Water works, bottling plants and building-services contractors need to open and shut DN80 water lines from a control panel. They want a butterfly valve that arrives with its own air-powered quarter-turn actuator, ready to bolt in. Lines run side by side and their flanges are often lagged. Water may flow either way.

Fitters should not need separate gaskets. Either pipe must come off without loosening the other, and a worn seat must be replaceable. If the air fails, the valve may stay where it is.

The maker is a medium-sized valve firm with a machine shop, assembly and pressure-test benches. Its regular suppliers cover forging, casting, welding, sheet metal, extrusion, rubber and plastics moulding, heat treatment, plating, painting and catalogue parts.

| Item | Target or limit |
|---|---|
| Volume | 3,000 a year |
| Works cost | 130 euros at most |
| Line | water, 16 bar |
| Pipe connection | EN 1092 PN16: eight M16 on a 160 mm circle; 46 mm face to face |
| Valve-to-actuator connection | ISO 5211 F05 |
| Solenoid connection | NAMUR, 24 x 32 mm, G1/4 ports |
| Position-switch connection | VDI/VDE 3845, 80 x 30 mm, shaft 20 mm high |
| Air | 6 bar usual, 8 bar at most |
| Torque at 6 bar | 1.25 times the 26 N m usual for such valves |
| Open and shut positions | each adjustable by 3 degrees either way |
| Height, without accessories | 400 mm at most |
| Width across the line | 200 mm at most, as the pipe flanges |
| Lagging | 30 mm thick on the flange rims; actuator and its screws stay outside |
| Mass | 7.5 kg at most, for one fitter |
| Surroundings | -20 to 80 °C, damp |
| Life | 100,000 open-and-shut cycles |

**Design reasoning**

## What the water and the air ask for

The shut disc is 78.8 mm across. At 16 bar it takes 1.6 MPa x 4,877 mm² = 7.8 kN, so each stem carries 3.9 kN.

The actuator must deliver 1.25 x 26 = 32.5 N m at 6 bar. I expect seals and guides to take about 22%, so the pistons must make about 42 N m before friction. At 8 bar and a jammed disc, everything in the drive must bear the full output.

## Keeping water off the iron

A rubber liner wraps the body's inner rib and turns out over both faces. It is seat, gasket and corrosion barrier in one, and it can be replaced. The body can then be ductile iron, which the cost aim needs. Tapped lugs let each pipe have its own bolts.

| Choice | Taken | Alternative | Why it loses |
|---|---|---|---|
| Seat | wrapped rubber liner | clamped seat ring in a bare body | wetted body wants stainless steel; separate gaskets |
| Pipe fixing | tapped lugs | long bolts past a plain body | removing one pipe frees both |
| Actuator mounting | directly on the neck | bracket and coupling | even a 50 mm bracket makes 402 mm of height |
| Drive | two opposed pistons with racks | one piston at the same pinion radius | needs an 80 mm bore and leaves 3 kN of side load on the pinion |
| Closing | air both ways | spring | a 26 N m spring leaves 11 of about 37 N m for opening |
| End stops | cam on the pinion | bolts in the end caps | pistons move outward to open, so those bolts set only the open end |

## Sealing round a turning disc

The liner's bore is 77.8 mm, so the disc's spherical edge presses in 0.5 mm a side. Flats in the liner press 0.5 mm on the hub ends, and its 13.4 mm holes grip the 13.97 mm stems. The faces stand 1 mm proud of the body. A tapered gap behind each rim takes displaced rubber, which would otherwise be driven towards the seat.

The disc is stainless 316 because it is wetted all over. Its stem sockets are blind. The upper stem drives through an 11 mm square; the lower one is a plain pivot.

Both stems are hardened 420. In torsion the upper stem is weakest at its 11.2 mm grooves, with its 11 mm squares about equal: 16 x 63.3 N m / (π x 11.2³) = 230 MPa in shear at 8 bar. A dog-point screw in one groove holds the stem against 16 bar on the 14.3 mm sealing land, about 260 N.

One O-ring faces the line. A second faces the weather, in a solid bronze bush, because a wrapped bush has a joint that would leak.

## Torque from a 60 mm bore

The cylinder lies close above the F05 screw holes. With a 60 mm bore, 1.3 mm of metal remains over the ends of their drillings; a 64 mm bore would break in. So the pinion supplies the rest. Two pistons push 3,393 N at 6 bar:

- 12 teeth, 12 mm radius: 40.7 N m, too little.
- 14 teeth, 14 mm radius: 47.5 N m, at the price of 22 mm of piston travel.

At 8 bar this gives 63.3 N m. The racks pull on opposite sides of the pinion, so their side forces cancel there. Two webs across each rack support the teeth and run in grooves of the pinion. Each rack's end enters a pocket in the other piston, which keeps the housing to 101 mm.

Each piston is pushed on its axis but resisted at the rack, 14 mm to one side. On closing, an acetal pad behind the rack takes the tilt. On opening the tilt is at first towards the pinion, so friction there belongs in the torque test.

## Stopping both ways

Two bolts in the rear wall meet a cam on the pinion, 11.5 mm off its axis. Moving a bolt 0.8 mm turns the disc 4 degrees. The side force is 63.3 / 0.0115 = 5.5 kN. The bronze upper bearing, close above the cam, takes about 4.4 kN; an acetal ring below takes 1.1 kN.

The cam is separate because the pinion enters through a 32 mm bore that the cam's lobes would not pass. Its bevelled lobes turn right round inside the cylinder, so the pistons can be wound in.

The bolts' threads open into the cylinder, so each has an O-ring crushed into the thread by its lock nut.

## Making 3,000 a year

Casting the rack teeth and using identical pistons and identical caps serve the cost aim: two die-casting tools make four large pieces.

| Piece | Material | Process and what it asks |
|---|---|---|
| Body | ductile iron | sand cast, machined, epoxy coated; parting through the stem axis, draft |
| Liner | EPDM | compression moulded; two slides for channel and stem holes |
| Disc | stainless 316 | investment cast, sockets bored, the upper one broached square, edge ground; chip room under the square |
| Stems | stainless 420 | turned, squares milled on the upper, hardened, ground; lead-in chamfers |
| Top bush, upper bearing | phosphor bronze | turned; bores allow for closing in the press fit |
| Housing | aluminium 6063-T6 | extruded, machined, honed, hard anodised; one section throughout |
| End caps | aluminium A380 | die cast, face milled, powder coated; even walls |
| Pistons | aluminium A380 | die cast with teeth, head turned; a ring to chuck on |
| Pinion | steel C45 | turned, hobbed, broached, hardened, nickel plated; run-out for the hob |
| Stop cam | 42CrMo4 | laser cut, broached, bevelled, hardened, nickel plated; round corners in the square |
| Slide rings, pads, lower bearing | acetal | injection moulded; no undercuts |
| Tag; labels | aluminium; PET film | laser cut; die cut |

Wrapped stem bushes, O-rings, screws, washers, plug, copper ring and circlip are bought to standard sizes.

## Putting it together

1. Press the bushes into the body. Fold in the liner, then push in the disc.
2. Fit the upper stem with its O-rings and retaining screw, then the lower stem and plug. Test for leaks.
3. Press the upper bearing into the housing. Hold the cam below it and pass the pinion up through it. Fit the upper O-ring, washers and circlip.
4. Wind both pistons in together with the pinion. Fit caps and stop bolts.
5. With both halves shut, screw the actuator to the neck from below, then trim the stops and test them for leaks.

To change the liner, the lower stem is drawn with an M6 screw.

## Does it answer the brief?

- **Volume:** met; every process suits 3,000 a year.
- **Works cost:** not costed; quotes must be set against the 130 euros before release.
- **16 bar line:** stem strength is not shown; bending by 3.9 kN across the 10.6 mm between hub and bush, and the grooves' notches, must be worked out with the torsion. Seat tightness to be tested.
- **Pipe, F05, solenoid and switch connections:** met; eight M16 on 160 mm, 46 mm face to face; 50 mm circle; 24 x 32 mm, G1/4; 80 x 30 mm, 20 mm shaft.
- **Gaskets, separate pipes, replaceable seat:** met; the liner seals both flanges, each pipe has 18 mm of thread, and both stems draw out to free the liner.
- **Flow either way:** met; disc and liner are symmetrical.
- **Air, 8 bar:** to be tested. I estimate 465 MPa in the cam's inner corners, against a fatigue strength of 550 MPa or more.
- **Torque:** to be tested; about 37 N m expected at 6 bar, 1.4 times 26.
- **Adjustment:** met, 4 degrees either way at each end.
- **Height:** met, 352 mm.
- **Width:** met, 178 mm over the lugs; the actuator is 148 mm.
- **Lagging:** met; the mounting screws' heads are 37 mm above the flange rim. That leaves 7 mm over the lagging. To free the actuator each screw drops 8 mm and needs a key below it, so lagging beside the neck has to be opened for that.
- **Mass:** met, 6.5 kg.
- **-20 to 80 °C:** not met yet. The acetal lower bearing carries about 13 MPa at 8 bar, its lasting limit at 80 °C; the guide pads' seats see about 30 MPa if the disc jams open. Both need widening, the seats for standing shut under air too.
- **Damp:** not shown; coatings and plug need a corrosion test.
- **100,000 cycles:** not shown. The bare cast rack teeth see an estimated 600 MPa of contact pressure at 8 bar and will bed in. That is far above A380's yield strength, about 160 MPa, so the teeth must be of harder metal; the bore has no room for enough width.

Trade-offs I accept, except for the square's rating, which is still open:

- A valve liner that needs 40 N m would want about 6.5 bar, with nothing in reserve.
- The 11 mm square does not fit actuators made for 9 mm. A 9 mm square is rated at only 32 N m; 11 mm is rated at 63, which a frictionless stall at 8 bar just exceeds. This stays open until square and stem are enlarged or shown to bear it.
- The stop bolts' O-rings overfill their grooves on purpose, so every actuator is leak tested.
- Without air, only friction holds the disc.

design.py (build123d, millimetres) builds the pieces and their assembly, and ends with product, the parts list, where each made piece names the folder of its shop programs. Its other words: bodies: what moves as one, the first standing still; joins: how the copies of a body hold; joints: a tree, each at 0 in the pose drawn; holds_by: the pair that keeps a setting, or hand, or load; flexible: thin and springy; stops: copies that meet at the end of a range; couples: gears, screws, belts and cables; order: each copy with the way it comes from, and how far; show: about six seconds of the product at work; stands: false if it is held, hung or bolted down; mounted: what a wall, door or bench holds; yearly: how many are made in a year; spec: the ratings, loads, sizes and flows of such a product; tolerances: datums, sizes and fits that matter, by piece. Part 1 of 2:

FILE: design.py
"""Lug butterfly valve DN80 PN16 with a double-acting rack-and-pinion actuator, shut."""
import math

from build123d import *


# Threads: major diameter, pitch, tap drill
M5, M6, M8, M16 = (5, 0.8, 4.2), (6, 1, 5), (8, 1.25, 6.8), (16, 2, 14)
M20_FINE, G_QUARTER = (20, 1.5, 18.5), (13.16, 1.337, 11.8)
DRAFT = 1.5

# Body, about the middle of the bore; the line runs along y
FACE_TO_FACE = 46  # EN 558 series 20
RING_R = 66.5
LUGS, LUG_CIRCLE = 8, 160  # EN 1092 PN16
LUG_R, LUG_L, LUG_FLARE, LUG_SINK = 15, 32, 6, 17
LUG_T = 36  # tapped through, for a stud or a bolt from each side
BRIDGE_TOP = 86.5  # the web between the two top lugs
EDGE_R, ROOT_R, EDGE_BREAK = 2, 3.5, 0.8
FOOT, FOOT_D = 98, 38
NECK_D, NECK_BASE_D, NECK_FLAT, NECK_WAIST = 35, 40, 15.5, 115
TAG_W, TAG_H, TAG_T, TAG_Z, TAG_Y = 24, 35, 0.5, 92.5, 19.5
BOSS_D, BOSS_Y, BOSS_Z = 15, 18.5, 126
TOP, FLANGE_D, FLANGE_T = 155, 65, 10  # ISO 5211 F05
F05, F07, FLANGE_HOLE = 50, 70, 7  # ISO 5211 bolt circles
CENTRING_D, CENTRING_DEPTH, SPIGOT_H = 35, 3.5, 2.5  # ISO 5211 F05 recess, and the actuator's spigot in it
RELIEF_D, RELIEF_H, RELIEF_AT = 50, 9, (34, 22)  # seats for the mounting screws
SEAT_D, RIB_W, KEY_D, KEY_W = 94, 32, 98, 8  # the rib and groove that hold the liner
RECESS_D = 124
STEM_D = 14
BUSH_D, BUSH_L, FOOT_BUSH_L, BUSH_Z = 16, 15, 25, 49.1  # H7 seats for ISO 3547 wrapped bushes
TOP_BUSH_Z = TOP - CENTRING_DEPTH - 0.5 - BUSH_L
TOP_BUSH_D, TOP_BUSH_BORE, TOP_BUSH_MOUTH, MOUTH_ANGLE = 18, 14.05, 15.6, 20  # solid bronze, with mouths wider than the stem's O-rings
PRESS_FIT, PRESS_LEAD, PRESS_LEAD_L = 0.03, 0.3, 0.8  # of the bronze bushes, whose bores close by about the fit
NECK_BORE, LAND_D, LAND_Z = 15, 14.3, 121  # the stem's O-ring passes the screw's hole untouched, and seals below it
PLUG_SEAT_D, PLUG_SEAT, PLUG_TAP = 26, 6, 21.5
PLUG_L, PLUG_COLLAR_D, PLUG_COLLAR, COPPER_T = 14, 25, 4, 1.5  # DIN 908 and DIN 7603

# Liner and disc
LINER_D, BEAD_R = 123.4, 49
LINER_W, BEAD_H = 46.2, 0.9  # the pipe flanges squeeze it to the body's width
LINER_RELIEF = 1.6  # room behind the rim for the rubber that they displace
WAY_D, WAY_W, MOUTH_D, FLAT_Z = 77.8, 12, 82, 38
LINER_HOLE = 13.4  # grips the stem
SQUEEZE = 0.5  # of the liner by the disc
DISC_R, HUB_END = WAY_D / 2 + SQUEEZE, FLAT_Z + SQUEEZE
DISC_T, DISC_EDGE, DISC_ROUND = 14, 4.4, 1.5
HUB_D, HUB_NOSE, HUB_ROUND, HUB_BLEND = 21, 12.5, 6, 5
SQUARE, SQUARE_PLAY, PILOT = 11, 0.06, 11.2  # ISO 5211 drive square for 63 N m
UPPER_SOCKET, DISC_SQUARE, LOWER_SOCKET, CHIP_ROOM = 5, 16, 17, 3.8  # depths in the disc

# Stems
JOURNAL_D = STEM_D - 0.03
STEM_OUT, DRIVE_L, DRIVE_LEAD, RAMP = 16, 18, 2.2, 30  # the flats run out in ramps that lead into liner and bushes
MARK_W, MARK_DEPTH, PULLER_TAP = 2, 1.5, 10
GROOVE_D, GROOVE_R, KEEP_W, KEEP_L, KEEP_DOG = 11.2, 0.5, 5, 12, 3.25  # the grooves, and the retaining screw
STEM_CORD, GLAND_W, GLANDS = 1.8, 2.4, (116, 145)  # one O-ring against the line, one against the weather
STEM_GROOVES = [(BOSS_Z, KEEP_W), *[(z, GLAND_W) for z in GLANDS]]  # middle, width
UPPER_SHOULDER = HUB_END - UPPER_SOCKET + 0.3
UPPER_END = UPPER_SHOULDER - DISC_SQUARE + 0.5
LOWER_TOP = LOWER_SOCKET - HUB_END - 0.5
PLUG_Z = PLUG_SEAT - FOOT - COPPER_T
LOWER_END = PLUG_Z + PLUG_L + 0.5

# Housing, about the middle of its underside
LENGTH, HEIGHT, SIDE, SOLE, BEVEL = 101, 79, 36.5, 30.5, 7
AXIS_Z, BELLY, CHEST, KNEE, ANKLE = 39, (34, 19), 25, (34.5, 15.5), 7.5
BORE, LEAD_IN, LEAD_ANGLE = 60, 2.5, 15
BAND, BAND_DEPTH = (41, 60), 0.6  # recess for the rating label
LABEL_W, LABEL_H, LABEL_R, LABEL_T = 88, 18, 0.5, 0.2
BADGE_W, BADGE_H, BADGE_R, BADGE_AT = 33, 12, 2.5, (31, 33.5)
PAD_Y, PAD_Z = 48, (3, 45)
PORT_X, PORT_Z, PORT_TAP, PORT_DEPTH, NAMUR = 12, 24, 14, 16, (24, 32)  # NAMUR solenoid face with ISO 1179 ports
AIR_D, AIR_OFFSET, CHANNEL_D, CHANNEL = 3, 4.2, 4, (27.5, 18.5)
ACCESSORY = (80, 30)  # VDI/VDE 3845
CAP_SCREWS = [(s * y, z) for y, z in ((23.5, 7), (28, 69.5)) for s in (-1, 1)]
CAP_TAP, ACCESSORY_TAP, F05_TAP, F07_TAP = 14, 8, 10, 13
SPIGOT_D = CENTRING_D - 0.1
LOWER_BORE, UPPER_BORE, CEILING_D, CEILING_Z = 32, 20.3, 25, 69.5
STOP_X, STOP_Z, STOP_L, STOP_TRIM = 11.5, 59.5, 35, 0.8  # the trim is 4 degrees of the disc either way
STOP_GLAND_D, STOP_GLAND = 11, 1.4  # a crush seal: the O-ring fills it and the bolt's thread to the root, and swells into the washer's bore

# End cap, about the cylinder's axis
CAP_T, CAP_HOLE, DOME_D, DOME_H, DOME_ROUND = 6.5, 5.5, 60, 17, 4
CAP_WALL, NOTCH_W, NOTCH_DEPTH = 4, 3.2, 2.5
CAP_CORD, CAP_GROOVE_W, CAP_GROOVE = 1.8, 2.5, 1.4
SEAL_SIDE = [(31.3, -24, 5), (34.2, 33, 32)]  # the O-ring runs round bore and air channel
SEAL_PATH = [(0, -34.4, 30), *SEAL_SIDE, *[(-y, z, r) for y, z, r in SEAL_SIDE[::-1]]]

# Pinion and cam; below the spindle's square
MODULE, TEETH, PRESSURE_ANGLE, BACKLASH = 2, 14, 25, 0.08
PITCH_R, PITCH = MODULE * TEETH / 2, math.pi * MODULE
TIP_R, ROOT_CIRCLE_R = PITCH_R + 1.8, PITCH_R - 1.25 * MODULE  # short tips leave room for round roots in the rack
GEAR_Z, WAIST_D = (23.5, 55), 21
WEB_GROOVE_D, WEB_GROOVE_W, WEB_GROOVE_R, WEB_PITCH = 16, 4.2, 1, 15  # the racks' webs run in these
PINION_END, COLLAR_D, COLLAR_TOP = -1.5, 2 * TIP_R, 8.4
PINION_CORD, PINION_GROOVE_D, PINION_GROOVE = 2, 28.7, (0, 2.8)
RING_T, RING_W, RING_PLAY, RING_SPLIT = 1.5, 3, 0.2, 2  # the split acetal rings of pinion and pistons
RING_GROOVE_W, PINION_RING_Z = RING_W + 0.2, 4
SHAFT_D, SHAFT_TOP, CAM_SQUARE, CAM_PLAY = 17, 85, 17, 0.12
SPINDLE_D, SPINDLE_H, SPINDLE_SQUARE, SPINDLE_L, SLOT, SPINDLE_TAP = 14, 20, 11, 12, 4, 12  # VDI/VDE 3845
SOCKET_MOUTH_D, SOCKET_DEPTH, SOCKET_PILOT = 16, 17, 23
CAM_T, CAM_HUB, CAM_CORNER, CAM_HOLE_R = 8, 15, 1.5, 2.5
CAM_TOP_R = 17  # bevelled to this, it turns right round in the bore, so that the pistons can be wound in and out
BEARING_D, BEARING_BORE, BEARING_L, END_PLAY = 23, 17.06, 6.8, 0.3  # the end play is set by the choice of shim ring
THRUST_T, SHIM_T, CLIP_T, CLIP_GROOVE_D, CLIP_GROOVE_W = 1.5, 1, 1, 16.2, 1.1  # DIN 988 and DIN 471
CLIP_Z = HEIGHT + THRUST_T + SHIM_T
TURN = 90
STROKE = PITCH_R * math.radians(TURN)

# Piston, about the pinion's axis with the valve shut
HEAD_X, HEAD_T, HEAD_D, CROWN_T = 17.2, 10, 59.4, 4.5
PISTON_CORD, PISTON_GROOVE_D, PISTON_GROOVE, PISTON_RING_X = 2.5, 55.7, (22.8, 26.1), 18.4
BOSS_RING_D, BOSS_RING_L, BOSS_RING_T, RIB_T = 50, 9, 3, 2.5  # the ribbed ring behind the head enters the cap
RACK_END, RACK_W, RACK_BACK, RACK_GAPS, GAP_DEPTH, GAP_R = -24.2, 30, (21, 24), range(-4, 2), 2.25, 0.85
ARM_DRAFT, ARM_ROOT_R, SPINE_T, SPINE_R = 0.7, 1.8, 4.5, 29.3
WEB_Y, WEB_T, WEB_R, RACK_WIDEST = 8.4, 3.2, 10, 17  # two webs across the teeth take the bending off their roots
SPINES_W = WEB_PITCH + SPINE_T
NOSE_X, NOSE_R, NOSE_CHAMFER = -15, 24.5, 2.3  # the rack's end enters a pocket of the other piston
CORE_X, CORE_Y, CORE_W = 11.5, 17, 4.4  # a core lightens the arm's root
POCKET_X, POCKET_PLAY, POCKET_T = 26.6, 0.7, 3.5
SHOE_X, SHOE_L, SHOE_W, SHOE_SEAT_R, SHOE_BASE = -7, 12, 25, 27.5, 24
PISTON_GROOVES = [(2 * SHOE_SEAT_R, SHOE_X - SHOE_L / 2 - 0.1, SHOE_X + SHOE_L / 2 + 0.1), (PISTON_GROOVE_D, *PISTON_GROOVE),
                  (BORE - RING_PLAY - 2 * RING_T, PISTON_RING_X, PISTON_RING_X + RING_GROOVE_W)]  # diameter, from, to

UP, DOWN = (Align.CENTER, Align.CENTER, Align.MIN), (Align.CENTER, Align.CENTER, Align.MAX)


def tan(degrees):
    return math.tan(math.radians(degrees))


def polar(radius, degrees):
    return Vector(radius, 0).rotate(Axis.Z, degrees)


def hole(d, depth):
    """A hole down from each current location."""
    Cylinder(d / 2, depth, align=DOWN, mode=Mode.SUBTRACT)


def drill_depth(thread, depth):
    return round(depth + 1.6 * thread[1], 1)


def tapped(thread, depth):
    """A blind thread down from each current location, with room under the tap."""
    hole(thread[0], depth)
    hole(thread[2], drill_depth(thread, depth))


def rounded(corners):
    """An outline through corners of x, y, radius."""
    with BuildSketch() as outline:
        Polygon(*[corner[:2] for corner in corners], align=None)
        for x, y, radius in corners:
            fillet(outline.vertices().sort_by_distance((x, y))[0], radius)
    return outline.sketch


def make_ring(inner, outer, height):
    with BuildPart() as ring:
        with BuildSketch():
            Circle(outer / 2)
            Circle(inner / 2, mode=Mode.SUBTRACT)
        extrude(amount=height)
    return ring.part


def body_casting():
    """The body's outer form, before any hole is cut."""
    half, underside = FACE_TO_FACE / 2, TOP - FLANGE_T - 0.5
    with BuildSketch() as lug:
        with BuildLine():
            flank = polar(LUG_R, 90 - LUG_FLARE) + (LUG_CIRCLE / 2, 0)
            root = flank + polar(LUG_L, 180 - LUG_FLARE)
            Polyline(flank, root, (root.X, -root.Y), (flank.X, -flank.Y))
            ThreePointArc((flank.X, -flank.Y), (LUG_CIRCLE / 2 + LUG_R, 0), flank)
        make_face()
    with BuildPart() as body:
        with BuildSketch(Plane.XZ) as lugs:
            with PolarLocations(0, LUGS, 180 / LUGS):
                add(lug.sketch)
            with Locations((0, BRIDGE_TOP)):
                Rectangle(4 * LUG_R, LUG_L, align=(Align.CENTER, Align.MAX))
            fillet(lugs.vertices().filter_by(lambda v: abs(v.Y - BRIDGE_TOP) < 0.01), 12)
        extrude(amount=LUG_T / 2, taper=DRAFT)
        fillet(body.edges().group_by(Axis.Y)[0].filter_by(lambda e: max(Vector(v.X, v.Z).length for v in e.vertices()) > RING_R), EDGE_R)
        mirror(about=Plane.XZ)
        with BuildSketch() as ring:
            lean = half * tan(DRAFT)
            Polygon((0, -half), (RING_R - lean, -half), (RING_R, 0), (RING_R - lean, half), (0, half), align=None)
        revolve(axis=Axis.Y)
        fillet([e for e in body.edges(Select.NEW) if abs(e.center().Y) > 0.1], ROOT_R)
        with BuildPart():
            with BuildSketch(Plane.XZ):
                with BuildLine():
                    base = BRIDGE_TOP - 3
                    Polyline((NECK_BASE_D / 2, base), (0, base), (0, TOP - 1), (NECK_D / 2, TOP - 1), (NECK_D / 2, NECK_WAIST))
                    TangentArc((NECK_D / 2, NECK_WAIST), (NECK_BASE_D / 2, base), tangent=(0, -1))
                make_face()
            revolve()
            Box(FLANGE_D, 2 * NECK_FLAT, 2 * TOP, mode=Mode.INTERSECT)
        with BuildSketch(Plane.XZ) as flange:
            Polygon((0, TOP), (0, underside - 3.5), (FLANGE_D / 2, underside), (FLANGE_D / 2, TOP), align=None)
            fillet(flange.vertices().sort_by_distance((FLANGE_D / 2, underside))[0], 1.2)
        revolve()
        fillet(body.edges(Select.NEW).filter_by_position(Axis.Z, NECK_WAIST, underside), EDGE_R)
        with Locations((0, 0, -FOOT)):
            Cylinder(FOOT_D / 2, FOOT - RECESS_D / 2, align=UP)
        with BuildPart() as pads:
            with BuildSketch(Plane.XZ):
                with Locations((0, TAG_Z + TAG_H / 2 + 2.5)):
                    RectangleRounded(TAG_W + 4.5, TAG_H + 17, 3, align=(Align.CENTER, Align.MAX))
            extrude(amount=TAG_Y, taper=2)
            fillet(pads.edges().group_by(Axis.Y)[0], 1)
            with BuildSketch(Plane.XZ.offset(NECK_FLAT - 1)):
                with Locations((0, BOSS_Z)):
                    Circle(BOSS_D / 2)
            extrude(amount=BOSS_Y - NECK_FLAT + 1, taper=10)
            fillet(pads.edges(Select.LAST).sort_by(Axis.Y)[0], 1.5)
        fillet(body.edges(Select.NEW).filter_by_position(Axis.Z, NECK_WAIST, TOP), 1)
    return body.part


def make_body():
    half = FACE_TO_FACE / 2
    with BuildPart() as body:
        add(body_casting())
        rims = body.faces().filter_by(Plane.XZ).sort_by(Axis.Y)
        chamfer([face.outer_wire().edge() for face in (rims[0], rims[-1], body.faces().sort_by(Axis.Z)[0])], EDGE_BREAK)
        with Locations(Plane.XZ):
            Hole(SEAT_D / 2)
            Cylinder(KEY_D / 2, KEY_W, mode=Mode.SUBTRACT)
        for face in (Plane.XZ, Plane.ZX.rotated((0, 90, 0))):
            with Locations(face.offset(half)):
                hole(RECESS_D, half - RIB_W / 2)
            with Locations(face.offset(LUG_T / 2)), PolarLocations(LUG_CIRCLE / 2, LUGS, 180 / LUGS):
                CounterSinkHole(M16[0] / 2, LUG_SINK / 2, LUG_T / 2, 90)
        with BuildSketch(Plane.XZ):  # the stem's bore: each bush of the neck goes in from its own end, against a shoulder
            seat, land, neck, top_seat, floor = BUSH_D / 2, LAND_D / 2, NECK_BORE / 2, TOP_BUSH_D / 2, TOP - CENTRING_DEPTH
            Polygon((0, -FOOT), (seat, -FOOT), (seat, BUSH_Z + BUSH_L), (land, BUSH_Z + BUSH_L), (land, LAND_Z), (neck, LAND_Z + 0.6), (neck, TOP_BUSH_Z),
                    (top_seat, TOP_BUSH_Z), (top_seat, floor - 0.5), (top_seat + 0.3, floor), (CENTRING_D / 2, floor), (CENTRING_D / 2, TOP), (0, TOP), align=None)
        revolve(mode=Mode.SUBTRACT)
        with Locations((0, 0, TOP)), PolarLocations(F05 / 2, 4, 45):
            hole(FLANGE_HOLE, FLANGE_T + 3)
        with Locations((0, 0, TOP - FLANGE_T)), GridLocations(2 * RELIEF_AT[0], 2 * RELIEF_AT[1], 2, 2):
            hole(RELIEF_D, RELIEF_H)
        with Locations(Location((0, 0, -FOOT), (180, 0, 0))):
            hole(PLUG_SEAT_D, PLUG_SEAT)
            tapped(M20_FINE, PLUG_TAP)
        with Locations(Plane.XZ.offset(BOSS_Y)), Locations((0, BOSS_Z)):
            hole(M6[0], BOSS_Y)
    return body.part


def make_liner():
    face, rim, rib = LINER_W / 2, FACE_TO_FACE / 2, RIB_W / 2
    with BuildPart() as liner:
        with BuildSketch() as section:
            with BuildLine():
                Polyline((LINER_D / 2, rim), (LINER_D / 2, rim - 1), (LINER_D / 2 - LINER_RELIEF, rib), (SEAT_D / 2, rib), (SEAT_D / 2, KEY_W / 2), (KEY_D / 2, KEY_W / 2), (KEY_D / 2, 0),
                         (WAY_D / 2, 0), (WAY_D / 2, WAY_W / 2), (MOUTH_D / 2, face), (BEAD_R, face))
                ThreePointArc((BEAD_R, face), (BEAD_R + 6, face + BEAD_H), (LINER_D / 2, rim))  # seals on the pipe flange
            make_face()
            mirror(about=Plane.XZ)
        revolve(axis=Axis.Y)
        with BuildSketch(Plane.XZ):  # flats that seal on the hubs
            Circle(MOUTH_D / 2 + 2)
            Rectangle(LINER_D, 2 * FLAT_Z, mode=Mode.SUBTRACT)
        extrude(amount=face, both=True)
        Hole(LINER_HOLE / 2)
    return liner.part


def disc_casting(stock=0):
    """The disc without its sockets; its edge is a sphere about the stem's axis, rounded into both faces."""
    over = DISC_R + 3
    with BuildPart() as disc:
        with BuildSketch():
            with BuildLine():
                Polyline((0, DISC_T / 2), (0, 0), (over, 0), (over, DISC_EDGE / 2 - 0.5))
                TangentArc((0, DISC_T / 2), (over, DISC_EDGE / 2 - 0.5), tangent=(1, 0))
            make_face()
            mirror(about=Plane.XZ)
        revolve(axis=Axis.Y)
        with BuildPart() as hubs:
            with Locations((0, 0, HUB_NOSE)):
                Cylinder(HUB_D / 2, over, rotation=(0, 0, 180), align=UP)
            fillet(hubs.edges().sort_by(Axis.Z)[0], HUB_ROUND)
            mirror(about=Plane.XY)
        fillet([e for e in disc.edges(Select.NEW) if max(Vector(v.X, v.Z).length for v in e.vertices()) < over + 0.1 and e.length > 4], HUB_BLEND)
        with BuildPart(mode=Mode.INTERSECT):
            Sphere(DISC_R + stock, rotation=(0, 0, 90))
            Box(2 * over, 2 * over, 2 * (HUB_END + stock), mode=Mode.INTERSECT)
        fillet([e for e in disc.edges() if e.center().length > DISC_R - 0.1 and abs(e.center().Y) > 1 and abs(e.center().Z) < HUB_END + stock - 0.01], DISC_ROUND)
    return disc.part


def make_disc():
    with BuildPart() as disc:
        add(disc_casting())
        with Locations((0, 0, HUB_END)):
            hole(STEM_D, UPPER_SOCKET)
            hole(PILOT, UPPER_SOCKET + DISC_SQUARE + CHIP_ROOM)
            Box(SQUARE + SQUARE_PLAY, SQUARE + SQUARE_PLAY, UPPER_SOCKET + DISC_SQUARE, align=DOWN, mode=Mode.SUBTRACT)
        with Locations(Location((0, 0, -HUB_END), (180, 0, 0))):
            hole(STEM_D, LOWER_SOCKET)
    return disc.part


def flats(across, start, length):
    """What is milled off a shaft to leave a square."""
    with BuildPart() as waste:
        with BuildSketch(Plane.XY.offset(start)):
            Circle(across)
            Rectangle(across, across, mode=Mode.SUBTRACT)
        extrude(amount=length)
    return waste.part


def make_upper_stem():
    r, end = JOURNAL_D / 2, TOP + STEM_OUT
    with BuildPart() as stem:
        with BuildSketch(Plane.XZ):
            Polygon((0, UPPER_END), (r - 1.5, UPPER_END), (r, UPPER_END + 1.5), (r, end - DRIVE_LEAD), (r - DRIVE_LEAD, end), (0, end), align=None)
            for z, width in STEM_GROOVES:
                with Locations((GROOVE_D / 2, z)):
                    RectangleRounded(r, width, GROOVE_R, align=(Align.MIN, Align.CENTER), mode=Mode.SUBTRACT)
        revolve()
        flat, ramp = SQUARE / 2, (STEM_D - SQUARE) / tan(RAMP)
        for side in range(0, 360, 90):
            with BuildSketch(Plane.XZ.rotated((0, 0, side))):
                Polygon((flat, UPPER_END), (STEM_D - flat, UPPER_END), (STEM_D - flat, UPPER_SHOULDER + ramp), (flat, UPPER_SHOULDER), align=None)
                Polygon((flat, end), (flat, end - DRIVE_L), (STEM_D - flat, end - DRIVE_L - ramp), (STEM_D - flat, end), align=None)
            extrude(amount=r, both=True, mode=Mode.SUBTRACT)
        with Locations((0, 0, end)):
            Box(STEM_D, MARK_W, MARK_DEPTH, align=DOWN, mode=Mode.SUBTRACT)  # lies as the disc does
    return stem.part


def make_lower_stem():
    r = JOURNAL_D / 2
    with BuildPart() as stem:
        with BuildSketch(Plane.XZ):
            Polygon((0, LOWER_END), (r - 0.6, LOWER_END), (r, LOWER_END + 1.5), (r, LOWER_TOP - 1.5), (r - 0.6, LOWER_TOP), (0, LOWER_TOP), align=None)
        revolve()
        with Locations(Location((0, 0, LOWER_END), (180, 0, 0))):
            tapped(M6, PULLER_TAP)  # a screw draws it out, to change the liner
    return stem.part


def make_bush(length):
    """ISO 3547 wrapped bush, as pressed in with its joint closed."""
    with BuildPart() as bush:
        with BuildSketch(Plane.XZ):
            inner, outer = STEM_D / 2, BUSH_D / 2
            end = [(inner, 0.2), (inner + 0.2, 0), (outer - 0.3, 0), (outer, 0.8)]
            Polygon(*end, *[(r, length - z) for r, z in end[::-1]], align=None)
        revolve()
    return bush.part


MOUTH_L = (TOP_BUSH_MOUTH - TOP_BUSH_BORE) / 2 / tan(MOUTH_ANGLE)

def make_top_bush():
    """The weather O-ring seals in it; both ends are alike, and lead the O-rings in as the stem is fitted or drawn."""
    with BuildPart() as bush:
        with BuildSketch(Plane.XZ):
            outer = (TOP_BUSH_D + PRESS_FIT) / 2
            end = [(TOP_BUSH_BORE / 2, MOUTH_L), (TOP_BUSH_MOUTH / 2, 0), (outer - PRESS_LEAD, 0), (outer, PRESS_LEAD_L)]
            Polygon(*end, *[(r, BUSH_L - z) for r, z in end[::-1]], align=None)
        revolve()
    return bush.part


def make_label(width, height, corner, thickness):
    with BuildPart() as label:
        with BuildSketch():
            RectangleRounded(width, height, corner)
        extrude(amount=thickness)
    return label.part


def make_tag():
    return make_label(TAG_W, TAG_H, 1, TAG_T)


def make_rating_label():
    return make_label(LABEL_W, LABEL_H, LABEL_R, LABEL_T)


def make_badge():
    return make_label(BADGE_W, BADGE_H, BADGE_R, LABEL_T)


# The extrusion's corners: y, z, radius
SECTION = [(-SOLE, 0, 0.6), (SOLE, 0, 0.6), (SOLE, PAD_Z[0], 1), (PAD_Y, PAD_Z[0], 1.5), (PAD_Y, PAD_Z[1], 1.5), (SIDE, PAD_Z[1], 2),
           (SIDE, HEIGHT - BEVEL, 2), (SIDE - BEVEL, HEIGHT, 2), (BEVEL - SIDE, HEIGHT, 2), (-SIDE, HEIGHT - BEVEL, 2),
           (-SIDE, BAND[1] + 1, 0.5), (BAND_DEPTH - SIDE, BAND[1], 0.5), (BAND_DEPTH - SIDE, BAND[0], 0.5), (-SIDE, BAND[0] - 1, 0.5),
           (-SIDE, CHEST, 30), (-KNEE[0], KNEE[1], 1), (-SOLE, ANKLE, 1)]


def make_housing():
    with BuildPart() as housing:
        with BuildSketch(Plane.YZ):
            add(rounded(SECTION))
            with Locations(CHANNEL):  # leads the closing air to both ends
                Circle(CHANNEL_D / 2, mode=Mode.SUBTRACT)
        extrude(amount=LENGTH / 2, both=True)
        for end in (Plane.YZ, Plane.YZ.rotated((0, 0, 180))):
            with Locations(end.offset(LENGTH / 2)):
                with Locations((0, AXIS_Z)):
                    CounterSinkHole(BORE / 2, BORE / 2 + LEAD_IN * tan(LEAD_ANGLE), LENGTH / 2, 2 * LEAD_ANGLE)
                with Locations(*CAP_SCREWS):
                    tapped(M5, CAP_TAP)
        Cylinder(SPIGOT_D / 2, SPIGOT_H, align=DOWN)
        chamfer(housing.edges().sort_by(Axis.Z)[0], 0.3)
        with Locations(Location((0, 0, -SPIGOT_H), (180, 0, 0))):
            CounterSinkHole(LOWER_BORE / 2, LOWER_BORE / 2 + 0.4, AXIS_Z, 60)
        with Locations(Rot(180, 0, 0)):
            hole(CEILING_D, CEILING_Z)
            with PolarLocations(F05 / 2, 4, 45):
                tapped(M6, F05_TAP)
            with PolarLocations(F07 / 2, 4, 45):
                tapped(M8, F07_TAP)
        with Locations((0, 0, HEIGHT)):
            CounterSinkHole(UPPER_BORE / 2, UPPER_BORE / 2 + 0.2, AXIS_Z, 60)
            with GridLocations(*ACCESSORY, 2, 2):
                tapped(M5, ACCESSORY_TAP)
        with Locations(Location((0, PAD_Y, PORT_Z), (-90, 0, 0))):
            with GridLocations(*NAMUR, 2, 2):
                tapped(M5, ACCESSORY_TAP)
            with Locations((-PORT_X, 0), (PORT_X, 0)):
                hole(G_QUARTER[0], PORT_TAP)
                hole(G_QUARTER[2], PORT_DEPTH)
            with Locations((PORT_X, 0)):  # NAMUR port 2: opening air, to the room between the pistons, below the guide pad's track
                hole(AIR_D, PAD_Y - BORE / 3)
            with Locations((-PORT_X, AIR_OFFSET)):  # port 4: closing air, to the channel
                hole(AIR_D, PAD_Y - CHANNEL[0])
        with Locations(Location((0, SIDE, STOP_Z), (-90, 0, 0))), Locations((-STOP_X, 0), (STOP_X, 0)):
            hole(STOP_GLAND_D, STOP_GLAND)
            hole(M8[0], SIDE - CAM_HUB)
    return housing.part


CAP_SIDE = [(SOLE, 0, 2), (*BELLY, 2), (SIDE, AXIS_Z - 1.5, 2), (SIDE, HEIGHT - BEVEL, 2), (SIDE - BEVEL, HEIGHT, 2)]
CAP_OUTLINE = [(y, z - AXIS_Z, r) for y, z, r in CAP_SIDE + [(-y, z, r) for y, z, r in CAP_SIDE[::-1]]]
CAP_HOLES = [(y, z - AXIS_Z) for y, z in CAP_SCREWS]
NOTCH = Vector(CHANNEL[0], CHANNEL[1] - AXIS_Z)


def cap_hollow():
    """The room inside the cap, the seal's groove, and a notch to the air channel on either side so that one cap fits both ends."""
    with BuildPart() as hollow:
        with BuildSketch(Plane.XZ) as section:
            r, depth = DOME_D / 2 - CAP_WALL, CAP_T + DOME_H - CAP_WALL
            Polygon((0, 0), (r + 0.6, 0), (r - 0.7, depth), (0, depth), align=None)
            fillet(section.vertices().filter_by(lambda v: v.X > 1 and v.Y > 1), 1.2)
        revolve()
        with BuildSketch():
            for side in (-1, 1):
                end = Vector(side * NOTCH.X, NOTCH.Y)
                SlotCenterPoint(0.85 * end, end, NOTCH_W)
        extrude(amount=NOTCH_DEPTH, taper=5)
        with BuildPart():
            extrude(offset(rounded(SEAL_PATH), CAP_GROOVE_W / 2, mode=Mode.PRIVATE), CAP_GROOVE, taper=4)
            extrude(offset(rounded(SEAL_PATH), -CAP_GROOVE_W / 2, mode=Mode.PRIVATE), CAP_GROOVE, taper=-4, mode=Mode.SUBTRACT)
    return hollow.part


def cap_casting():
    with BuildPart() as cap:
        extrude(rounded(CAP_OUTLINE), CAP_T, taper=2)
        fillet(cap.edges().group_by(Axis.Z)[-1], 0.8)
        with BuildSketch(Plane.XY.offset(CAP_T)):
            Circle(DOME_D / 2)
        extrude(amount=DOME_H, taper=2)
        fillet(cap.edges(Select.LAST).filter_by(GeomType.CIRCLE).sort_by(Axis.Z)[-1], DOME_ROUND)
        fillet(cap.edges().filter_by(GeomType.CIRCLE).filter_by(lambda e: abs(e.radius - DOME_D / 2) < 0.01), 1)
        add(cap_hollow(), mode=Mode.SUBTRACT)
    return cap.part


def make_cap():
    with BuildPart() as cap:
        add(cap_casting())
        with Locations((0, 0, CAP_T)), Locations(*CAP_HOLES):
            hole(CAP_HOLE, CAP_T)
    return cap.part


def make_cap_seal():
    """A round O-ring, as it lies in the cap's groove."""
    path = rounded(SEAL_PATH).wire()
    with BuildPart() as seal:
        with BuildSketch(Plane(path @ 0, z_dir=path % 0)):
            Circle(CAP_CORD / 2)
        sweep(path=path)
    return seal.part


def rack_pocket():
    """The room in the head for the end of the other piston's rack."""
    outer, inner = NOSE_R + POCKET_PLAY, WEB_Y - POCKET_PLAY
    with BuildPart() as pocket:
        with BuildSketch() as section:
            Polygon((HEAD_X, inner - 0.5), (POCKET_X, inner), (POCKET_X, BORE), (HEAD_X, BORE), align=None)
            fillet(section.vertices().sort_by_distance((POCKET_X, inner))[0], 1)
        extrude(amount=BORE, both=True)
        with BuildSketch() as section:
            Polygon((HEAD_X, 0), (POCKET_X + 1, 0), (POCKET_X + 1, outer - NOSE_CHAMFER - 1), (POCKET_X - NOSE_CHAMFER, outer), (HEAD_X, outer + 0.4), align=None)
        revolve(axis=Axis.X, mode=Mode.INTERSECT)
    return pocket.part


def piston_recess(stock):
    """What is cored out behind the head: round the ring, which is turned parallel for the chuck, and in it between the ribs."""
    crown, face, end = HEAD_X + CROWN_T, HEAD_X + HEAD_T, HEAD_X + HEAD_T + BOSS_RING_L
    outer, inner = BOSS_RING_D / 2, BOSS_RING_D / 2 - BOSS_RING_T
    with BuildPart() as recess:
        with BuildSketch(Plane.YZ.offset(end)) as cells:
            Circle(inner)
            with GridLocations(1, WEB_PITCH, 1, 2):
                Rectangle(BORE, RIB_T, mode=Mode.SUBTRACT)
            fillet(cells.vertices(), 1.5)
        extrude(amount=end - crown, dir=(-1, 0, 0), taper=2.5)
        fillet(recess.edges().group_by(Axis.X)[0], 0.8)
        with BuildSketch():  # the wall round the pocket
            wall = WEB_Y - POCKET_PLAY - POCKET_T
            add(rounded([(HEAD_X, wall - 0.7, 1), (POCKET_X + POCKET_T, wall, 2), (POCKET_X + POCKET_T, BORE, 1), (HEAD_X, BORE, 1)]))
        extrude(amount=BORE, both=True, mode=Mode.SUBTRACT)
        with BuildSketch(Plane.YZ.offset(crown + 1)), Locations((-CORE_Y, 0)):
            RectangleRounded(CORE_W, WEB_PITCH - RIB_T - 1.5, 1.5)
        extrude(amount=crown + 1 - CORE_X, dir=(-1, 0, 0), taper=3)
        with BuildSketch() as section:
            Polygon((face, outer + 2 * stock), (end, outer + stock), (end, BORE), (face, BORE), align=None)
            fillet(section.vertices().sort_by_distance((face, outer))[0], 0.8)
        revolve(axis=Axis.X)
    return recess.part


def piston_casting(stock=0):
    """Head, ribbed ring and the arm with its teeth and two spines; the head's rim is still over size."""
    tips, flank, gap = PITCH_R - MODULE, tan(PRESSURE_ANGLE), PITCH / 4 + BACKLASH / 2
    with BuildPart() as piston:
        with BuildSketch(Plane.YZ.offset(HEAD_X)):
            Circle(HEAD_D / 2 + 2)
        extrude(amount=HEAD_T + BOSS_RING_L)
        with BuildSketch(Plane.YZ.offset(HEAD_X)) as arm:
            side = [(0.8 - tips, RACK_W / 2 - 0.3), (-RACK_WIDEST, RACK_W / 2), (-RACK_BACK[0], RACK_W / 2 - 0.3), (-RACK_BACK[0], SPINES_W / 2),
                    (-BORE, SPINES_W / 2), (-BORE, SPINES_W / 2 - SPINE_T), (-RACK_BACK[1], SPINES_W / 2 - SPINE_T)]
            Polygon(*side, *[(y, -z) for y, z in side[::-1]], align=None)
            Circle(SPINE_R, mode=Mode.INTERSECT)
            fillet(arm.vertices(), 2)
        extrude(amount=HEAD_X - RACK_END, dir=(-1, 0, 0), taper=ARM_DRAFT)
        fillet(piston.faces().filter_by(Plane.YZ).sort_by(Axis.X)[1].inner_wires()[0].edges(), ARM_ROOT_R)
        add(piston_recess(stock), mode=Mode.SUBTRACT)
        add(rack_pocket(), mode=Mode.SUBTRACT)
        with BuildSketch() as gaps:
            floor, mouth = gap - GAP_DEPTH * flank, gap + MODULE * flank
            with Locations(*[(k * PITCH, -PITCH_R) for k in RACK_GAPS]):
                Polygon((-floor, -GAP_DEPTH), (floor, -GAP_DEPTH), (mouth, MODULE), (-mouth, MODULE), align=None)
            fillet(gaps.vertices().group_by(Axis.Y)[0], GAP_R)
            with Locations((RACK_END, -tips)):
                Rectangle(RACK_GAPS.stop * PITCH - RACK_END, MODULE, align=Align.MIN)
        extrude(amount=RACK_W, both=True, mode=Mode.SUBTRACT)
        with BuildPart():
            with BuildSketch(Plane.YZ.offset(HEAD_X)), GridLocations(1, WEB_PITCH, 1, 2):
                Polygon((WEB_R - WEB_Y, -WEB_T / 2 + 0.3), (WEB_R - WEB_Y, WEB_T / 2 - 0.3), (-RACK_WIDEST, WEB_T / 2 + 0.3), (-RACK_WIDEST, -WEB_T / 2 - 0.3), align=None)
            extrude(amount=HEAD_X - RACK_END, dir=(-1, 0, 0), taper=ARM_DRAFT)
            with BuildSketch() as edge:
                Polygon((HEAD_X - 0.3, -WEB_Y), (HEAD_X, BORE), (RACK_END, BORE), (RACK_END, -WEB_Y - 0.4), align=None)
                fillet(edge.vertices().sort_by_distance((HEAD_X, -WEB_Y))[0], WEB_R)
            extrude(amount=RACK_W, both=True, mode=Mode.SUBTRACT)
        with BuildSketch():
            Polygon((RACK_END, NOSE_R - NOSE_CHAMFER), (RACK_END + NOSE_CHAMFER, NOSE_R), (NOSE_X, NOSE_R + 0.3), (NOSE_X, BORE), (RACK_END, BORE), align=None)
        revolve(axis=Axis.X, mode=Mode.SUBTRACT)
    return piston.part


def make_piston():
    with BuildPart() as piston:
        add(piston_casting())
        Cylinder(HEAD_D / 2, LENGTH, rotation=(0, 90, 0), mode=Mode.INTERSECT)
        with BuildSketch():
            for d, start, end in PISTON_GROOVES:
                with Locations((start, d / 2)):
                    Rectangle(end - start, 5, align=Align.MIN)
        revolve(axis=Axis.X, mode=Mode.SUBTRACT)
    return piston.part


def make_split_ring(bore):
    with BuildPart() as ring:
        add(make_ring(bore - RING_PLAY - 2 * RING_T, bore - RING_PLAY, RING_W))
        Box(bore, RING_SPLIT, 3 * RING_W, align=(Align.MIN, Align.CENTER, Align.CENTER), mode=Mode.SUBTRACT)
    return ring.part


def make_slide_ring():
    return make_split_ring(BORE)


def make_lower_bearing():
    return make_split_ring(LOWER_BORE)


def make_shoe():
    """The guide pad behind the rack; it straddles both spines, and z points away from the cylinder's axis."""
    with BuildPart() as shoe:
        with BuildSketch(Plane.XY.offset(SHOE_BASE)):
            RectangleRounded(SHOE_L, SHOE_W, 1)
        extrude(amount=BORE / 2 - SHOE_BASE, taper=1)
        Cylinder((BORE - RING_PLAY) / 2, BORE, rotation=(0, 90, 0), mode=Mode.INTERSECT)
        with BuildSketch(Plane.YZ):
            Circle(SHOE_SEAT_R)
            Rectangle(SPINES_W - 0.4, BORE, mode=Mode.INTERSECT)
        extrude(amount=SHOE_L, both=True, mode=Mode.SUBTRACT)
    return shoe.part


def gear_outline():
    angle = math.radians(PRESSURE_ANGLE)
    base = PITCH_R * math.cos(angle)
    half = (PITCH / 2 - BACKLASH) / (2 * PITCH_R) + math.tan(angle) - angle
    rolls = [math.sqrt((TIP_R / base) ** 2 - 1) * k / 5 for k in range(6)]
    flank = [(base * math.hypot(1, t), math.degrees(half - t + math.atan(t))) for t in rolls]
    with BuildSketch() as gear:
        with BuildLine():
            for k in range(TEETH):
                at, foot = (k + 0.5) * 360 / TEETH, flank[0][1]
                for side in (-1, 1):
                    Line(polar(ROOT_CIRCLE_R, at + side * foot), polar(base, at + side * foot))
                    Spline([polar(r, at + side * a) for r, a in flank])
                CenterArc((0, 0), TIP_R, at - flank[-1][1], 2 * flank[-1][1])
                CenterArc((0, 0), ROOT_CIRCLE_R, at + foot, 360 / TEETH - 2 * foot)
        make_face()
    return gear.sketch


PINION_TOP, SQUARE_TOP = HEIGHT + SPINDLE_H, GEAR_Z[1] + CAM_T - 0.2
PINION_GROOVES = [(PINION_GROOVE_D, *PINION_GROOVE), (LOWER_BORE - RING_PLAY - 2 * RING_T, PINION_RING_Z, PINION_RING_Z + RING_GROOVE_W),
                  (CLIP_GROOVE_D, CLIP_Z + CLIP_T - CLIP_GROOVE_W, CLIP_Z + CLIP_T)]  # diameter, from, to


def make_pinion():
    r, waist, collar, spindle = SHAFT_D / 2 - 0.02, WAIST_D / 2, COLLAR_D / 2, SPINDLE_D / 2
    with BuildPart() as pinion:
        with BuildSketch(Plane.XZ):
            Polygon((0, PINION_END), (collar, PINION_END), (collar, COLLAR_TOP), (waist, COLLAR_TOP), (waist, SQUARE_TOP - 0.6), (waist - 0.6, SQUARE_TOP),
                    (r, SQUARE_TOP), (r, SHAFT_TOP - 1), (r - 0.6, SHAFT_TOP), (spindle, SHAFT_TOP), (spindle, PINION_TOP - 1.5), (spindle - 1.5, PINION_TOP), (0, PINION_TOP), align=None)
            for d, start, end in PINION_GROOVES:
                with Locations((d / 2, start)):
                    Rectangle(5, end - start, align=Align.MIN, mode=Mode.SUBTRACT)
        revolve()
        add(flats(CAM_SQUARE, GEAR_Z[1], CAM_T), mode=Mode.SUBTRACT)
        add(flats(SPINDLE_SQUARE, PINION_TOP - SPINDLE_L, SPINDLE_L), mode=Mode.SUBTRACT)
        with BuildSketch(Plane.XY.offset(GEAR_Z[0])):
            add(gear_outline())
        extrude(amount=GEAR_Z[1] - GEAR_Z[0])
        with BuildSketch(Plane.XZ), Locations((WEB_GROOVE_D / 2, AXIS_Z)), GridLocations(1, WEB_PITCH, 1, 2):
            RectangleRounded(TIP_R, WEB_GROOVE_W, WEB_GROOVE_R, align=(Align.MIN, Align.CENTER))
        revolve(mode=Mode.SUBTRACT)
        with Locations((0, 0, PINION_TOP)):
            Box(2 * SHAFT_D, SLOT, SLOT, align=DOWN, mode=Mode.SUBTRACT)  # lies as the disc does
            tapped(M6, SPINDLE_TAP)
        with Locations(Location((0, 0, PINION_END), (180, 0, 0))):
            CounterSinkHole(PILOT / 2, SOCKET_MOUTH_D / 2, SOCKET_PILOT - PINION_END, 90)
            Box(SQUARE + SQUARE_PLAY, SQUARE + SQUARE_PLAY, SOCKET_DEPTH - PINION_END, align=DOWN, mode=Mode.SUBTRACT)
    return pinion.part


def make_cam():
    """Its two corners meet the stop bolts, a quarter turn apart."""
    with BuildPart() as cam:
        with BuildSketch() as outline:
            Circle(CAM_HUB)
            with Locations((-CAM_HUB / 2, CAM_HUB / 2), (CAM_HUB / 2, -CAM_HUB / 2)):
                Rectangle(CAM_HUB, CAM_HUB)
            fillet(outline.vertices().sort_by_distance((0, 0))[-2:], CAM_CORNER)
            RectangleRounded(CAM_SQUARE + CAM_PLAY, CAM_SQUARE + CAM_PLAY, CAM_HOLE_R, mode=Mode.SUBTRACT)
        extrude(amount=CAM_T)
        Cone(CAM_TOP_R + CAM_T, CAM_TOP_R, CAM_T, align=UP, mode=Mode.INTERSECT)
    return cam.part


SPACER_L = CEILING_Z - GEAR_Z[1] - CAM_T - END_PLAY


def make_upper_bearing():
    """It takes the stops' side force; its collar lies between the cam and the housing's ceiling, clear of the journal."""
    bore, seat, collar = BEARING_BORE / 2, (UPPER_BORE + PRESS_FIT) / 2, BEARING_D / 2
    with BuildPart() as bearing:
        with BuildSketch(Plane.XZ):
            Polygon((bore + 0.3, -SPACER_L), (collar, -SPACER_L), (collar, 0), (seat, 0), (seat, BEARING_L - PRESS_LEAD_L), (seat - PRESS_LEAD, BEARING_L),
                    (bore, BEARING_L), (bore, 0), align=None)
        revolve()
    return bearing.part


def make_screw(thread, length, head_d, key):
    """ISO 4762."""
    with BuildPart() as screw:
        Cylinder(head_d / 2, thread[0], align=UP)
        chamfer(screw.edges().sort_by(Axis.Z)[-1], 0.1 * thread[0])
        Cylinder(thread[0] / 2, length, align=DOWN)
        chamfer(screw.edges().sort_by(Axis.Z)[0], 0.6)
        with BuildSketch(Plane.XY.offset(thread[0])):
            RegularPolygon(key / 2, 6, major_radius=False)
        extrude(amount=-0.55 * thread[0], mode=Mode.SUBTRACT)
    return screw.part


def make_set_screw(thread, length, dog=0):
    """ISO 4026, or ISO 4028 with a dog point."""
    with BuildPart() as screw:
        Cylinder(thread[0] / 2, length - dog, align=DOWN)
        chamfer(screw.edges().sort_by(Axis.Z)[0], 0.6)
        Cylinder(thread[0] / 3, length, align=DOWN)
        with BuildSketch():
            RegularPolygon(thread[0] / 4, 6, major_radius=False)
        extrude(amount=-0.6 * thread[0], mode=Mode.SUBTRACT)
    return screw.part


def make_lock_nut():
    """ISO 4035 M8."""
    with BuildPart() as nut:
        with BuildSketch():
            RegularPolygon(6.5, 6, major_radius=False)
            Circle(M8[0] / 2, mode=Mode.SUBTRACT)
        extrude(amount=4)
    return nut.part


def make_plug():
    """DIN 908 M20 x 1.5."""
    with BuildPart() as plug:
        Cylinder(M20_FINE[0] / 2, PLUG_L, align=DOWN)
        chamfer(plug.edges().sort_by(Axis.Z)[0], 1)
        add(make_ring(17.6, 22, 2.25).moved(Pos(0, 0, -2.25)), mode=Mode.SUBTRACT)
        Cylinder(PLUG_COLLAR_D / 2, PLUG_COLLAR, align=UP)
        with BuildSketch(Plane.XY.offset(PLUG_COLLAR)):
            RegularPolygon(5, 6, major_radius=False)
        extrude(amount=-7.5, mode=Mode.SUBTRACT)
    return plug.part


def make_circlip():
    """DIN 471 17 x 1."""
    inner = CLIP_GROOVE_D / 2
    with BuildPart() as clip:
        with BuildSketch():
            with Locations((0, 0.5)):
                Circle(inner + 1.8)
            with Locations((0, -5)):
                Rectangle(10.1, inner, align=(Align.CENTER, Align.MAX))
            Circle(inner + 3.8, mode=Mode.INTERSECT)
            Circle(inner, mode=Mode.SUBTRACT)
            Rectangle(3.3, 2 * inner, align=(Align.CENTER, Align.MAX), mode=Mode.SUBTRACT)
            with Locations((-3.35, -9.6), (3.35, -9.6)):
                Circle(0.85, mode=Mode.SUBTRACT)
        extrude(amount=CLIP_T)
    return clip.part


def make_o_ring(bore, cord):
    with BuildPart() as ring:
        Torus((bore + cord) / 2, cord / 2)
    return ring.part


DECK = FOOT + TOP  # where the actuator stands

if __name__ == "__main__":
    valve, actuator = Pos(0, 0, FOOT), Pos(0, 0, DECK)
    front, rear, flip = Rot(90, 0, 0), Rot(-90, 0, 0), Rot(180, 0, 0)

    sides = [actuator * Pos(0, 0, AXIS_Z) * Rot(0, 0, a) for a in (0, 180)]  # right, left
    ends = [side * Plane.YZ.offset(LENGTH / 2).location for side in sides]
    cap_holes = [end * Pos(*at, CAP_T) for end in ends for at in CAP_HOLES]
    flange_holes = [actuator * Pos(polar(F05 / 2, a)) * Pos(0, 0, -FLANGE_T) * flip for a in range(45, 360, 90)]
    stops = [actuator * Pos(x, SIDE, STOP_Z) * rear for x in (-STOP_X, STOP_X)]  # shut, open
    stem_seal, cap, cap_seal = make_o_ring(GROOVE_D, STEM_CORD), make_cap(), make_cap_seal()
    piston, piston_seal, slide_ring, shoe = make_piston(), make_o_ring(55.5, PISTON_CORD), make_slide_ring(), make_shoe()
    cap_screw, mounting_screw = make_screw(M5, 20, 8.5, 4), make_screw(M6, 20, 10, 5)
    assembly = Compound(children=[
        valve * make_body(),  # Body-1
        valve * make_liner(),  # Liner-1
        valve * make_disc(),  # Disc-1
        valve * make_upper_stem(),  # Upper stem-1
        valve * make_lower_stem(),  # Lower stem-1
        valve * Pos(0, 0, BUSH_Z) * make_bush(BUSH_L),  # Stem bush-1
        valve * Pos(0, 0, TOP_BUSH_Z) * make_top_bush(),  # Top bush-1
        valve * Pos(0, 0, -BUSH_Z - FOOT_BUSH_L) * make_bush(FOOT_BUSH_L),  # Foot bush-1
        *[valve * Pos(0, 0, z) * stem_seal for z in GLANDS],  # Stem O-ring
        valve * Pos(0, -GROOVE_D / 2 - 0.3 - KEEP_L, BOSS_Z) * front * make_set_screw(M6, KEEP_L, KEEP_DOG),  # Retaining screw, thread lock-1
        valve * Pos(0, 0, PLUG_Z) * make_ring(20.2, 24, COPPER_T),  # Sealing ring-1
        valve * Pos(0, 0, PLUG_Z) * flip * make_plug(),  # Plug-1
        valve * Pos(0, -TAG_Y, TAG_Z) * front * make_tag(),  # Tag plate-1
        actuator * make_housing(),  # Housing-1
        actuator * make_pinion(),  # Pinion-1
        actuator * Pos(0, 0, GEAR_Z[1]) * make_cam(),  # Stop cam-1
        actuator * Pos(0, 0, CEILING_Z) * make_upper_bearing(),  # Upper bearing-1
        actuator * Pos(0, 0, PINION_RING_Z + 0.1) * make_lower_bearing(),  # Lower bearing-1
        actuator * Pos(0, 0, sum(PINION_GROOVE) / 2) * make_o_ring(28.5, PINION_CORD),  # Lower O-ring-1
        actuator * Pos(0, 0, (CEILING_Z + BEARING_L + HEIGHT) / 2) * make_o_ring(SHAFT_D, PINION_CORD),  # Upper O-ring-1
        actuator * Pos(0, 0, HEIGHT) * make_ring(SHAFT_D + 0.2, 30, THRUST_T),  # Thrust washer-1
        actuator * Pos(0, 0, HEIGHT + THRUST_T) * make_ring(SHAFT_D + 0.06, 24, SHIM_T),  # Shim ring-1
        actuator * Pos(0, 0, CLIP_Z) * make_circlip(),  # Circlip-1
        *[side * piston for side in sides],  # Piston
        *[side * Pos(sum(PISTON_GROOVE) / 2, 0, 0) * Rot(0, 90, 0) * piston_seal for side in sides],  # Piston O-ring
        *[side * Pos(PISTON_RING_X + 0.1, 0, 0) * Rot(0, 90, 0) * slide_ring for side in sides],  # Slide ring
        *[side * Pos(SHOE_X, 0, 0) * front * shoe for side in sides],  # Guide pad
        *[end * Pos(0, 0, CAP_GROOVE / 2) * cap_seal for end in ends],  # Cap O-ring
        *[end * cap for end in ends],  # End cap
        *[at * make_ring(5.3, 10, 1) for at in cap_holes],  # Cap washer
        *[at * Pos(0, 0, 1) * cap_screw for at in cap_holes],  # Cap screw
        *[at * Pos(0, 0, CAM_HUB + STOP_L - SIDE) * make_set_screw(M8, STOP_L) for at in stops],  # Stop bolt
        *[at * Pos(0, 0, -STOP_GLAND / 2) * make_o_ring(7, 2) for at in stops],  # Stop O-ring
        *[at * make_ring(8.4, 16, 1.6) for at in stops],  # Stop washer
        *[at * Pos(0, 0, 1.6) * make_lock_nut() for at in stops],  # Lock nut
        *[at * make_ring(6.4, 12, 1.6) for at in flange_holes],  # Mounting washer
        *[at * Pos(0, 0, 1.6) * mounting_screw for at in flange_holes],  # Mounting screw
        actuator * Pos(0, BAND_DEPTH - SIDE, sum(BAND) / 2) * front * make_rating_label(),  # Rating label-1
        actuator * Pos(BADGE_AT[0], -SIDE, BADGE_AT[1]) * front * make_badge(),  # Badge-1
    ])


def copies(name, *numbers):
    return [f"{name}-{n}" for n in numbers]


def put(names, way, travel):
    return {"put": names, "from": way, "travel": travel}


def piston_group(n, outward, behind):
    steps = [put([f"Piston O-ring-{n}"], outward, 20), put([f"Slide ring-{n}"], outward, 15), put([f"Guide pad-{n}"], behind, 10)]
    return {"group": f"piston {n}", "steps": [{"put": [f"Piston-{n}"]}, *steps]}


def stop_joints(n, end, x):
    """A stop bolt is trimmed with its nut slackened and the cam clear of it; both unscrew altogether."""
    thread, degrees = {"type": "screw", "at": [x, SIDE, DECK + STOP_Z], "axis": REAR, "pitch": M8[1], "comes_out": True}, 360 / M8[1]
    return [{"name": f"{end} trim", "on": "frame", "moves": f"{end} stop", **thread, "range": [-STOP_TRIM * degrees, STOP_L * degrees],
             "after": {f"{end} lock": 360, "stroke": STROKE / 2}, "holds_by": [f"Lock nut-{n}", f"Stop washer-{n}"]},
            {"name": f"{end} lock", "on": f"{end} stop", "moves": f"{end} nut", **thread, "range": [0, (CAM_HUB + STOP_L - SIDE) * degrees]}]


def made(folder, material, finish, **more):
    return {"folder": folder, "material": material, "finish": finish, **more}


def stainless(name):
    return {"bought": name, "material": "stainless steel 304", "finish": "stainless steel"}


def wrapped_bush(length, grams):
    return {"bought": f"wrapped composite bush {STEM_D} x {BUSH_D} x {length}", "material": "mild steel strip with sintered bronze and PTFE lining", "finish": "tin-plated steel", "grams": grams}


def nitrile(size):
    return {"bought": f"ORING {size}", "material": "rubber NBR", "finish": "black rubber"}


ABOVE, BELOW, RIGHT, LEFT, REAR, FRONT = [0, 0, 1], [0, 0, -1], [1, 0, 0], [-1, 0, 0], [0, 1, 0], [0, -1, 0]
PISTON_SET = ("Piston", "Piston O-ring", "Slide ring", "Guide pad")
AIR_BAR, MOST_AIR_BAR, LINE_BAR, VALVE_TORQUE = 6, 8, 16, 26  # bar, and N m
THRUST = math.pi * BORE**2 / 20  # of both pistons, in N a bar

product = {
    "name": "Lug butterfly valve DN80 with pneumatic rack-and-pinion actuator",
    "yearly": 3000,
    "pieces": {
        "Body": made("body", "ductile iron", "#34505f paint"),
        "Liner": made("liner", "rubber EPDM", "#34566f rubber"),
        "Disc": made("disc", "stainless steel 316", "#a8a19b stainless steel"),
        "Upper stem": made("upper_stem", "stainless steel 420", "stainless steel"),
        "Lower stem": made("lower_stem", "stainless steel 420", "stainless steel"),
        "Top bush": made("top_bush", "phosphor bronze", "bronze"),
        "Tag plate": made("tag_plate", "aluminium 5052-H32", "aluminium"),
        "Housing": made("housing", "aluminium 6063-T6", "#74726f anodised aluminium"),
        "End cap": made("end_cap", "aluminium A380", "#1d1e22 paint"),
        "Piston": made("piston", "aluminium A380", "aluminium"),
        "Slide ring": made("slide_ring", "acetal (POM)", "white plastic", flexible=True),
        "Guide pad": made("guide_pad", "acetal (POM)", "white plastic"),
        "Pinion": made("pinion", "steel C45", "nickel"),
        "Stop cam": made("stop_cam", "alloy steel 42CrMo4", "nickel"),
        "Upper bearing": made("upper_bearing", "phosphor bronze", "bronze"),
        "Lower bearing": made("lower_bearing", "acetal (POM)", "white plastic", flexible=True),
        "Rating label": made("rating_label", "PET", "#e4dedb plastic"),
        "Badge": made("badge", "PET", "#079a35 plastic"),
        "Stem bush": wrapped_bush(BUSH_L, 5.3),
        "Foot bush": wrapped_bush(FOOT_BUSH_L, 8.8),
        "Stem O-ring": nitrile("11.2x1.8"),
        "Retaining screw, thread lock": {**stainless("dog point set screw ISO 4028 M6x12, black oxide"), "finish": "blackened steel", "grams": 1.6,
                            "threads": [{"male": True, "d": 6, "pitch": 1, "from": [0, 0, 0], "to": [0, 0, KEEP_DOG - KEEP_L]}]},
        "Sealing ring": {"bought": "flat sealing ring DIN 7603 20 x 24 x 1.5, copper, for M20", "material": "copper, annealed", "finish": "copper", "grams": 1.76},
        "Plug": {"bought": "screw plug DIN908 M20x1.5, steel, hexagon socket 10", "material": "mild steel S235", "finish": "zinc steel", "grams": 42.1,
                 "threads": [{"male": True, "d": 20, "pitch": 1.5, "from": [0, 0, -2.25], "to": [0, 0, -PLUG_L]}]},
        "Lower O-ring": nitrile("28.5x2"),
        "Upper O-ring": nitrile("17x2"),
        "Piston O-ring": nitrile("55.5x2.5"),
        "Stop O-ring": nitrile("7x2"),
        "Cap O-ring": {"bought": "O-ring 65 x 1.8, laid in the cap's groove", "material": "rubber NBR", "finish": "black rubber", "grams": 0.7},
        "Thrust washer": {"bought": "plastic thrust washer 17 x 30 x 1.5", "material": "acetal (POM)", "finish": "black plastic", "grams": 1},
        "Shim ring": {**stainless("shim ring 17 x 24 x 1, stainless, DIN 988"), "grams": 1.8},
        "Circlip": {"bought": "shaft circlip DIN 471 17 x 1, groove 16.2 x 1.1", "material": "stainless spring steel 301", "finish": "stainless steel", "grams": 0.83, "flexible": True},
        "Cap screw": stainless("ISO4762 M5x20"),
        "Cap washer": stainless("ISO7089 M5"),
        "Stop bolt": stainless("ISO4026 M8x35"),
        "Stop washer": stainless("ISO7089 M8"),
        "Lock nut": stainless("ISO4035 M8"),
        "Mounting screw": stainless("ISO4762 M6x20"),
        "Mounting washer": stainless("ISO7089 M6"),
    },
    "bodies": {
        "frame": ["Body-1", "Housing-1"],
        "rotor": ["Pinion-1", "Stop cam-1", "Lower bearing-1", "Lower O-ring-1", "Shim ring-1", "Circlip-1", "Upper stem-1", "Stem O-ring-1", "Stem O-ring-2", "Disc-1",
                  "Lower stem-1"],  # the lower stem, rings and clip are carried round by friction alone
        "right piston": [f"{name}-1" for name in PISTON_SET],
        "left piston": [f"{name}-2" for name in PISTON_SET],
        "shut stop": ["Stop bolt-1"], "shut nut": ["Lock nut-1"],
        "open stop": ["Stop bolt-2"], "open nut": ["Lock nut-2"],
    },
    "joins": [*[[bush, "Body-1", "press"] for bush in ("Stem bush-1", "Top bush-1", "Foot bush-1")], ["Upper bearing-1", "Housing-1", "press"],
              ["Retaining screw, thread lock-1", "Body-1", "glue"], ["Tag plate-1", "Body-1", "glue"], ["Rating label-1", "Housing-1", "glue"], ["Badge-1", "Housing-1", "glue"]],
